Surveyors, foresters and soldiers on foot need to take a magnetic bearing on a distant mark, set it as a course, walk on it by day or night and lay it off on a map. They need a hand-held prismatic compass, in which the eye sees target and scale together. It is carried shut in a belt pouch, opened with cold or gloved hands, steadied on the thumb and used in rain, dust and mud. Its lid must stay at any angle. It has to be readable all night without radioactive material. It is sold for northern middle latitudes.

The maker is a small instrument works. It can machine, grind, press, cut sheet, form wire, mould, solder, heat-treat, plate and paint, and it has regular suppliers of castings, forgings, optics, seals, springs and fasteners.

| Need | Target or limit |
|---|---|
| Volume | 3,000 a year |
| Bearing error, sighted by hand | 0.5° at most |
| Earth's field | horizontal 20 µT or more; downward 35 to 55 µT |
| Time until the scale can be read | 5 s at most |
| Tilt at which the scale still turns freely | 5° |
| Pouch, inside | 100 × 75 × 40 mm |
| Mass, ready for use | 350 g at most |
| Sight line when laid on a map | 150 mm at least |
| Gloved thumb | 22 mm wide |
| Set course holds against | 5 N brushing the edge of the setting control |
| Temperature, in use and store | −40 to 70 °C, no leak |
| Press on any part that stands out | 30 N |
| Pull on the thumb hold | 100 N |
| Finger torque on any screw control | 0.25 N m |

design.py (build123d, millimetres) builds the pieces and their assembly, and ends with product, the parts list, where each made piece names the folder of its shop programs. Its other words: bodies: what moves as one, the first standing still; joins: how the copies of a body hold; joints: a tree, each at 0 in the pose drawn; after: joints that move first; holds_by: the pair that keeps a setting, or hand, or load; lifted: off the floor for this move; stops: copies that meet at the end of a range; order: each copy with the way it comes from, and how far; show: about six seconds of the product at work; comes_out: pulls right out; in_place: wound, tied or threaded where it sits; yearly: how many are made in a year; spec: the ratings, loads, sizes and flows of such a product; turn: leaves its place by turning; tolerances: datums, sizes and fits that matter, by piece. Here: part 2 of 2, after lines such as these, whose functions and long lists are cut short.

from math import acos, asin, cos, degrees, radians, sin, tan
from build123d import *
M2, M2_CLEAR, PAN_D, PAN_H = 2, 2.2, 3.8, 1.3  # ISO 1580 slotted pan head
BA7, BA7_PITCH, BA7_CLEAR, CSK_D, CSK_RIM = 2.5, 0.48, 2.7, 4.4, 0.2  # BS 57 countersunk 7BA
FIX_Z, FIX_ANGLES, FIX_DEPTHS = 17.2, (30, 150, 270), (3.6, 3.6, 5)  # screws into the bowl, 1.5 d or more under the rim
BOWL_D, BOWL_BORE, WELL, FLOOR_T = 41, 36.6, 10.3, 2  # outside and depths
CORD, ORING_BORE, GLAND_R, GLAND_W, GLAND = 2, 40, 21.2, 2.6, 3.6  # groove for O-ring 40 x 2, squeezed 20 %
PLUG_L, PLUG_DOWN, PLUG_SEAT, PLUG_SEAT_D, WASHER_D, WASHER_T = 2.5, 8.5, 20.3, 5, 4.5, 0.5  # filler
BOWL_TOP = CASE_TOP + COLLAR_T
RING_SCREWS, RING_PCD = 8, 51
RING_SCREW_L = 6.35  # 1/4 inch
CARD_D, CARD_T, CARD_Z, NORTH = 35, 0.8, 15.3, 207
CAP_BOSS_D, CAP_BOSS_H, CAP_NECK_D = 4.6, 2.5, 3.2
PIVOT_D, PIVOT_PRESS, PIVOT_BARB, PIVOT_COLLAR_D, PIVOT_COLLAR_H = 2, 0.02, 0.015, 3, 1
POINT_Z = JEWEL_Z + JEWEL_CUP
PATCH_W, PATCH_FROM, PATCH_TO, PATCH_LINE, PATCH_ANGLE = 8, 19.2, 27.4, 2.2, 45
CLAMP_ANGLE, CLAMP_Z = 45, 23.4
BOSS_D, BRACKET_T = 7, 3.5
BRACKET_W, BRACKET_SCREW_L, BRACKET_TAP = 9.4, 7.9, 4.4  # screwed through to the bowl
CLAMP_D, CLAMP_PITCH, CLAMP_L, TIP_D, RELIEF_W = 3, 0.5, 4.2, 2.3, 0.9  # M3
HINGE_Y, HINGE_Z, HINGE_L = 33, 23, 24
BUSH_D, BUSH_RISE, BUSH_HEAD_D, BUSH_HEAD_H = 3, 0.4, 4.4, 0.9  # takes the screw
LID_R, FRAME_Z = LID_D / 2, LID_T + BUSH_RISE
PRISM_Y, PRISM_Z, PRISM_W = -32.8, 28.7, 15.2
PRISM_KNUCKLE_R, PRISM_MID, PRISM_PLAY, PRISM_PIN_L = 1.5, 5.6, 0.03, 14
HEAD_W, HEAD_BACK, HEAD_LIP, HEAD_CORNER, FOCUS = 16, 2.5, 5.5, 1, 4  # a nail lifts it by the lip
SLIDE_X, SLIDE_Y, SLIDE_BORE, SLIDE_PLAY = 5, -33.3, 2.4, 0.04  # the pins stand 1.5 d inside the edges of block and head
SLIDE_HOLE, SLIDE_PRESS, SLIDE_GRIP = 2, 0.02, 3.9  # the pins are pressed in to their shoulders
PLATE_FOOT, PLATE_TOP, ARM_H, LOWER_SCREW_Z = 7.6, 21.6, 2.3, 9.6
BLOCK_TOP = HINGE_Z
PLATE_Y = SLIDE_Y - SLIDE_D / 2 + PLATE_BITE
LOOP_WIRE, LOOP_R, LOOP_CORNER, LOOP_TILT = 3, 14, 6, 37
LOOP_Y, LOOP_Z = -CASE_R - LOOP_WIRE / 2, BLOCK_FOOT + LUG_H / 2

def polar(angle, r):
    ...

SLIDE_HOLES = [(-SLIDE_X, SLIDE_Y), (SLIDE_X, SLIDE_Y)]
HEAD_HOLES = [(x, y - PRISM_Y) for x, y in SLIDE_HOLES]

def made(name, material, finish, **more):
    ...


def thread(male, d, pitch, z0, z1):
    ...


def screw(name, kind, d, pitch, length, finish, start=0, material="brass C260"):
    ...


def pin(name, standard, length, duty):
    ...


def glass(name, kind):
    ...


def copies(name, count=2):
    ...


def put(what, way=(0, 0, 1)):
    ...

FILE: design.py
BELOW, FRONT, BACK, LEFT, RIGHT = (0, 0, -1), (0, -1, 0), (0, 1, 0), (-1, 0, 0), (1, 0, 0)
CLAMP_WAY, SLOPE_WAY = (*polar(CLAMP_ANGLE, 1), 0), (0, *polar(225, 1))
BAR, STRIP = "brass C360", "brass C260"
BRONZE = "phosphor bronze"  # hard temper: for springs, and for slender pieces that their load bends
ENAMEL, BLACK, SILVER, LUMINOUS = "#221d14 paint", "#1c1811 blackened brass", "#c6b58a silver", "#8a5428 plastic"
PAN = ("slotted pan head screw ISO 1580 M2", M2, 0.4)

CSK = ("slotted countersunk screw BS 57 7BA", BA7, BA7_PITCH)
SIGHT_GLASS = "glass disc 37.2 x 1.5 with etched, black-filled hairline"
BUSH_THREAD = [thread(False, M2, 0.4, -BUSH_HEAD_H, FRAME_Z)]

product = {
    "name": "Liquid prismatic marching compass",
    "yearly": 3000,
    "pieces": {
        **made("Case", STRIP, ENAMEL), **made("Friction ring", "rubber EPDM", "#7a2a20 rubber"), **made("Hinge lug", BAR, ENAMEL),
        **made("Clamp bracket", BRONZE, ENAMEL, threads=[thread(False, CLAMP_D, CLAMP_PITCH, 0, BRACKET_T)]),
        **made("Clamp screw", BAR, BLACK, threads=[thread(True, CLAMP_D, CLAMP_PITCH, 0, CLAMP_L - RELIEF_W)]),
        **made("Bowl", "brass CW617N", BLACK), **made("Diaphragm", BRONZE, "bronze", flexible=True),
        **made("Pivot", "stainless steel 420", "stainless steel"),
        **made("Night patch", "PET", LUMINOUS), **made("Index patch", "PET", LUMINOUS), **made("North mark", "PET", "#40321c plastic"),
        **made("Lubber pin", STRIP, BLACK), **made("Card", "acetate", "#a59c68 plastic"),
        **made("Cap", STRIP, BLACK, set=True), **made("Rider", STRIP, "brass"),
        "Magnet": {"bought": "iron-chromium-cobalt bar magnet 30 x 3 x 0.8 with 7 mm eye and 4.1 mm hole, magnetised lengthwise to 0.042 A m2",
                   "material": "tool steel O1", "finish": "blackened steel"},  # weighed as steel
        **made("Sealing ring", BAR, SILVER), **made("Bezel wire", BRONZE, "bronze", flexible=True),
        **made("Bezel", STRIP, BLACK, set=True),
        **made("Lid", STRIP, ENAMEL), **made("Lid hinge", BAR, ENAMEL), **made("Tab", STRIP, ENAMEL),
        **made("Leaf pin", STRIP, ENAMEL), **made("Window ring", STRIP, BLACK), **made("Slide block", BAR, BLACK),
        **made("Window bush", BAR, ENAMEL, threads=BUSH_THREAD), **made("Block nut", BAR, ENAMEL, threads=BUSH_THREAD, folder="window_bush"),
        **made("Friction plate", BRONZE, BLACK, flexible=True), **made("Thumb ring", STRIP, BLACK),
        **made("Slide head", BAR, BLACK), **made("Slide pin", BRONZE, BLACK), **made("Prism housing", BAR, BLACK),
        **made("Prism cover", STRIP, BLACK), **made("Ring pad", "rubber EPDM", "black rubber"),
        **screw("Ring screw", *CSK, RING_SCREW_L, SILVER, 1.2),
        **screw("Bracket screw", *CSK, BRACKET_SCREW_L, "#1c1811 blackened steel", 1.2, "stainless steel 316"),  # A4-70, not magnetic
        **screw("Case screw", *PAN, 4, BLACK), **screw("Block screw", *PAN, 8, BLACK), **screw("Window screw", *PAN, 5, BLACK),
        **screw("Cover screw", *PAN, 3, BLACK), **screw("Filler plug", *PAN, PLUG_L, BLACK),
        **pin("Hinge pin", "ISO 8752", HINGE_L, "heavy"), **pin("Prism pin", "ISO 13337", PRISM_PIN_L, "light"),
        **glass("Sealing glass", "glass disc 46 x 2, ground parallel, thickness +-0.05"), **glass("Index glass", "toughened glass disc 58 x 1.2"),
        **glass("Window glass", SIGHT_GLASS), "Hairline": {"bought": SIGHT_GLASS, "material": "glass", "finish": "black paint"},
        **glass("Prism", "compass reading prism 7 x 7 x 6.2, focal length 14.5, slope silvered, sides edged round"),
        "Jewel": {"bought": "sapphire vee jewel 2 x 1.6", "material": "glass", "finish": "#4a3020 plastic"},
        "O-ring": {"bought": "O-ring 40 x 2, fluorosilicone FVMQ 60 Shore A, for kerosene, -60 to 175 C", "material": "silicone", "finish": "black rubber"},
        "Window cushion": {"bought": "O-ring 35.5 x 1, silicone 40 Shore A", "material": "silicone", "finish": "black rubber"},
        "Fibre washer": {"bought": "fibre sealing washer 2.2 x 4.5 x 0.5", "material": "card", "finish": "#7a2a20 plastic"},
        "Tab rivet": {"bought": "RIVET 1.5x2.8", "material": STRIP, "finish": ENAMEL},
    },
    "bodies": {
        "frame": ["Case-1"],
        "card": ["Card-1", "North mark-1", "Cap-1", "Jewel-1", "Magnet-1", "Rider-1"],
        "bezel": ["Bezel-1", "Index glass-1", "Index patch-1"],
        "clamp": ["Clamp screw-1"],
        "lid": ["Lid-1", "Lid hinge-1", "Hinge pin-1", "Tab-1", *copies("Tab rivet"), "Window glass-1", "Hairline-1",
                "Window cushion-1", "Window ring-1", "Leaf pin-2", *copies("Window bush"), *copies("Window screw")],
        "slide": ["Slide head-1", *copies("Slide pin")],
        "prism": ["Prism housing-1", "Prism pin-1", "Prism-1", "Prism cover-1", *copies("Cover screw")],
        "thumb ring": ["Thumb ring-1"],
    },

    "joins": [
        ["Hinge lug-1", "Case-1", "solder"], ["Lid hinge-1", "Lid-1", "solder"],  # tin-silver, by torch
        ["Leaf pin-1", "Case-1", "solder"], ["Leaf pin-2", "Lid-1", "solder"], ["Diaphragm-1", "Bowl-1", "solder"],
        ["Block nut-1", "Case-1", "solder"], *[[c, "Lid-1", "solder"] for c in copies("Window bush")],
        ["Friction ring-1", "Case-1", "glue"], ["Night patch-1", "Bowl-1", "glue"], ["Lubber pin-1", "Bowl-1", "glue"],
        ["Pivot-1", "Bowl-1", "press"], ["Ring pad-1", "Slide block-1", "glue"],
        ["Jewel-1", "Cap-1", "press"],  # to the micrometer stop of a jewelling press
        ["Cap-1", "Magnet-1", "stake"], ["Card-1", "Magnet-1", "glue"], ["North mark-1", "Card-1", "glue"],
        ["Rider-1", "Magnet-1", "glue"],  # once it has been slid until the card lies level
        ["Bezel-1", "Index glass-1", "stake"], ["Index patch-1", "Index glass-1", "glue"],
        ["Index glass-1", "Bezel-1", "glue"], ["Prism-1", "Prism housing-1", "glue"],  # bedded in elastic cement
        # The spring pins grip all three knuckles, and slip in the shorter middle one
        ["Hinge pin-1", "Lid hinge-1", "press"], ["Prism pin-1", "Prism housing-1", "press"],
        *[[c, "Slide head-1", "press"] for c in copies("Slide pin")],  # a punch drives them out again from above
    ],
    "joints": [
        {"name": "card", "type": "ball", "on": "frame", "moves": "card", "at": [0, 0, POINT_Z], "axis": [0, 0, 1],
         "range": {"tilt": [-7, 7], "lean": [-7, 7], "turn": [-180, 180]}, "holds_by": "load"},  # it turns without end, and the earth's field holds it
        {"name": "clamp", "type": "screw", "on": "frame", "moves": "clamp", "at": [0, 0, CLAMP_Z], "axis": CLAMP_WAY,
         "pitch": CLAMP_PITCH, "range": [0, 360 * CLAMP_L / CLAMP_PITCH], "comes_out": True},
        {"name": "bezel", "type": "hinge", "on": "frame", "moves": "bezel", "at": [0, 0, BOWL_TOP], "axis": [0, 0, 1],
         "after": {"clamp": 180}, "holds_by": ["Clamp screw-1", "Bezel-1"]},
        {"name": "lid", "type": "hinge", "on": "frame", "moves": "lid", "at": [0, HINGE_Y, HINGE_Z], "axis": [1, 0, 0],
         "range": [0, 180], "holds_by": ["Hinge pin-1", "Hinge lug-1"]},
        {"name": "thumb ring", "type": "hinge", "on": "frame", "moves": "thumb ring", "at": [0, LOOP_Y, LOOP_Z], "axis": [1, 0, 0],
         "range": [0, 160], "lifted": True, "holds_by": ["Ring pad-1", "Thumb ring-1"]},
        {"name": "focus", "type": "slide", "on": "frame", "moves": "slide", "at": [0, SLIDE_Y, BLOCK_TOP], "axis": [0, 0, 1],
         "range": [0, FOCUS], "holds_by": ["Friction plate-1", "Slide pin-1"]},
        {"name": "prism", "type": "hinge", "on": "slide", "moves": "prism", "at": [0, PRISM_Y, PRISM_Z], "axis": [-1, 0, 0],
         "range": [0, 180], "holds_by": ["Prism pin-1", "Slide head-1"]},
    ],
    "stops": [
        {"joint": "lid", "at": 0, "between": ["Lid hinge-1", "Hinge lug-1"]},
        {"joint": "lid", "at": 180, "between": ["Lid-1", "Slide block-1"]},
        {"joint": "thumb ring", "at": 0, "between": ["Thumb ring-1", "Slide block-1"]},
        {"joint": "focus", "at": 0, "between": ["Slide head-1", "Slide block-1"]},
        {"joint": "focus", "at": FOCUS, "between": ["Slide pin-1", "Slide block-1"]},
        *[{"joint": "prism", "at": a, "between": ["Prism housing-1", "Slide head-1"]} for a in (0, 180)],
    ],
    "order": [
        {"put": ["Case-1"]}, put("Hinge lug-1", BACK), put("Leaf pin-1", BACK), {"put": ["Block nut-1"], "path": [[0, 4, 0], [0, 0, 30]]},
        {"group": "card", "steps": [
            {"put": ["Card-1"]}, put("Magnet-1", BELOW), put("Cap-1"), put("Jewel-1"), put("North mark-1"), put("Rider-1", BELOW)]},
        {"group": "capsule", "steps": [
            {"put": ["Bowl-1"]}, put("Diaphragm-1", BELOW), put("Pivot-1"), put("Night patch-1"),
            put("@card"), put("Lubber pin-1"), put("O-ring-1"), put("Sealing glass-1"), put("Sealing ring-1"),
            put(copies("Ring screw", RING_SCREWS)), put("Fibre washer-1", RIGHT), put("Filler plug-1", RIGHT),  # filled under vacuum at 15 C
            {"put": ["Bezel wire-1"], "in_place": "opened"}]},
        put("@capsule"),
        *[put(c, [*polar(a, 1), 0]) for c, a in zip(copies("Case screw"), FIX_ANGLES)],
        {"group": "bezel", "steps": [{"put": ["Index glass-1"]}, put("Index patch-1", BELOW), put("Bezel-1", BELOW)]},
        put("@bezel"), put("Clamp bracket-1", CLAMP_WAY), put("Bracket screw-1", CLAMP_WAY), put("Clamp screw-1", CLAMP_WAY),
        {"group": "block", "steps": [
            {"put": ["Slide block-1"]}, put("Slide head-1"), put(copies("Slide pin"), BELOW), put("Ring pad-1", BACK),
            {"put": ["Thumb ring-1"], "path": [[0, 5, 0], [0, 0, -30]]}]},
        put("@block", FRONT), *[{"put": [c], "path": [[0, -14, 0], [0, 0, 30]]} for c in ("Block screw-1", "Friction plate-1")],
        put("Block screw-2", FRONT),  # the block is tipped about its nut until the head lies on the lubber pin's line, then tightened
        {"group": "prism", "steps": [
            {"put": ["Prism housing-1"]}, put("Prism-1", SLOPE_WAY), put("Prism cover-1", SLOPE_WAY), put(copies("Cover screw"), SLOPE_WAY)]},
        put("@prism"), put("Prism pin-1", LEFT),
        {"group": "lid", "steps": [
            {"put": ["Lid-1"]}, put("Lid hinge-1", FRONT), put("Leaf pin-2", FRONT), put(copies("Window bush"), BELOW),
            put("Tab-1", BELOW), put(copies("Tab rivet")), put(["Window glass-1", "Hairline-1"]), put("Window cushion-1"),
            put("Window ring-1"), put(copies("Window screw"))]},  # tightened once the hairline is set on the sight line
        put("@lid", BACK), put("Hinge pin-1", LEFT), put("Friction ring-1", BELOW),
    ],
    "show": [
        {"move": {"thumb ring": LOOP_TILT, "lid": 90}, "seconds": 1},
        {"move": {"prism": 180, "card.turn": 50}, "seconds": 1},
        {"move": {"focus": FOCUS / 2, "card.turn": 15, "clamp": 180}, "seconds": 0.7},
        {"move": {"card.turn": 25, "bezel": NORTH + 25 - PATCH_ANGLE}, "seconds": 1.3},
        {"move": {"clamp": 0, "focus": 0}, "seconds": 0.5},
        {"move": {"prism": 0}, "seconds": 0.8},
        {"move": {"lid": 180}, "seconds": 1},
    ],
    "tolerances": {  # the press fits, the O-ring's squeeze, the prism's stops, the slide's guides and the friction plate's bite
        "Pivot": {"features": [{"at": [(PIVOT_D + PIVOT_PRESS) / 2, 0, -FLOOR_T / 2], "size": "h5"}]},
        "Bowl": {"features": [{"at": [0, 0, -WELL - FLOOR_T / 2], "size": "H6"}, {"at": [GLAND_R, 0, -GLAND], "place": 0.03}]},
        "Cap": {"features": [{"at": [0, 0, CAP_BOSS_H], "size": "H6"}]},
        "Slide pin": {"features": [{"at": [(SLIDE_HOLE + SLIDE_PRESS) / 2, 0, BLOCK_TOP + 1], "size": "h6"}]},
        "Slide head": {"features": [{"at": [x, y, -2 * PRISM_KNUCKLE_R], "size": "H6", "position": 0.02} for x, y in HEAD_HOLES]
                       + [{"at": [0, 2, -PRISM_KNUCKLE_R], "place": 0.03}, {"at": [0, 0, 0], "position": 0.05}]},
        "Prism housing": {"features": [*[{"at": [0, -HEAD_LIP, z], "place": 0.03} for z in (-PRISM_KNUCKLE_R, PRISM_KNUCKLE_R)],
                                       {"at": [PRISM_MID, 0, 0], "position": 0.05}]},
        "Slide block": {"features": [{"at": [0, PLATE_Y, LOWER_SCREW_Z + PAN_D], "place": 0.03},
                                     *[{"at": [x, y, FIX_Z], "size": "H7", "position": 0.02} for x, y in SLIDE_HOLES]]},
    },
    "spec": {"grams": 285, "celsius": [-40, 70], "use": "hand-held, outdoor",
             "loads": [{"on": "Tab-1", "newtons": 30, "way": BELOW}, {"on": "Prism housing-1", "newtons": 30, "way": BELOW},
                       {"joint": "clamp", "newton_metres": 0.25}, {"on": "Thumb ring-1", "newtons": 100, "way": FRONT}]},
}
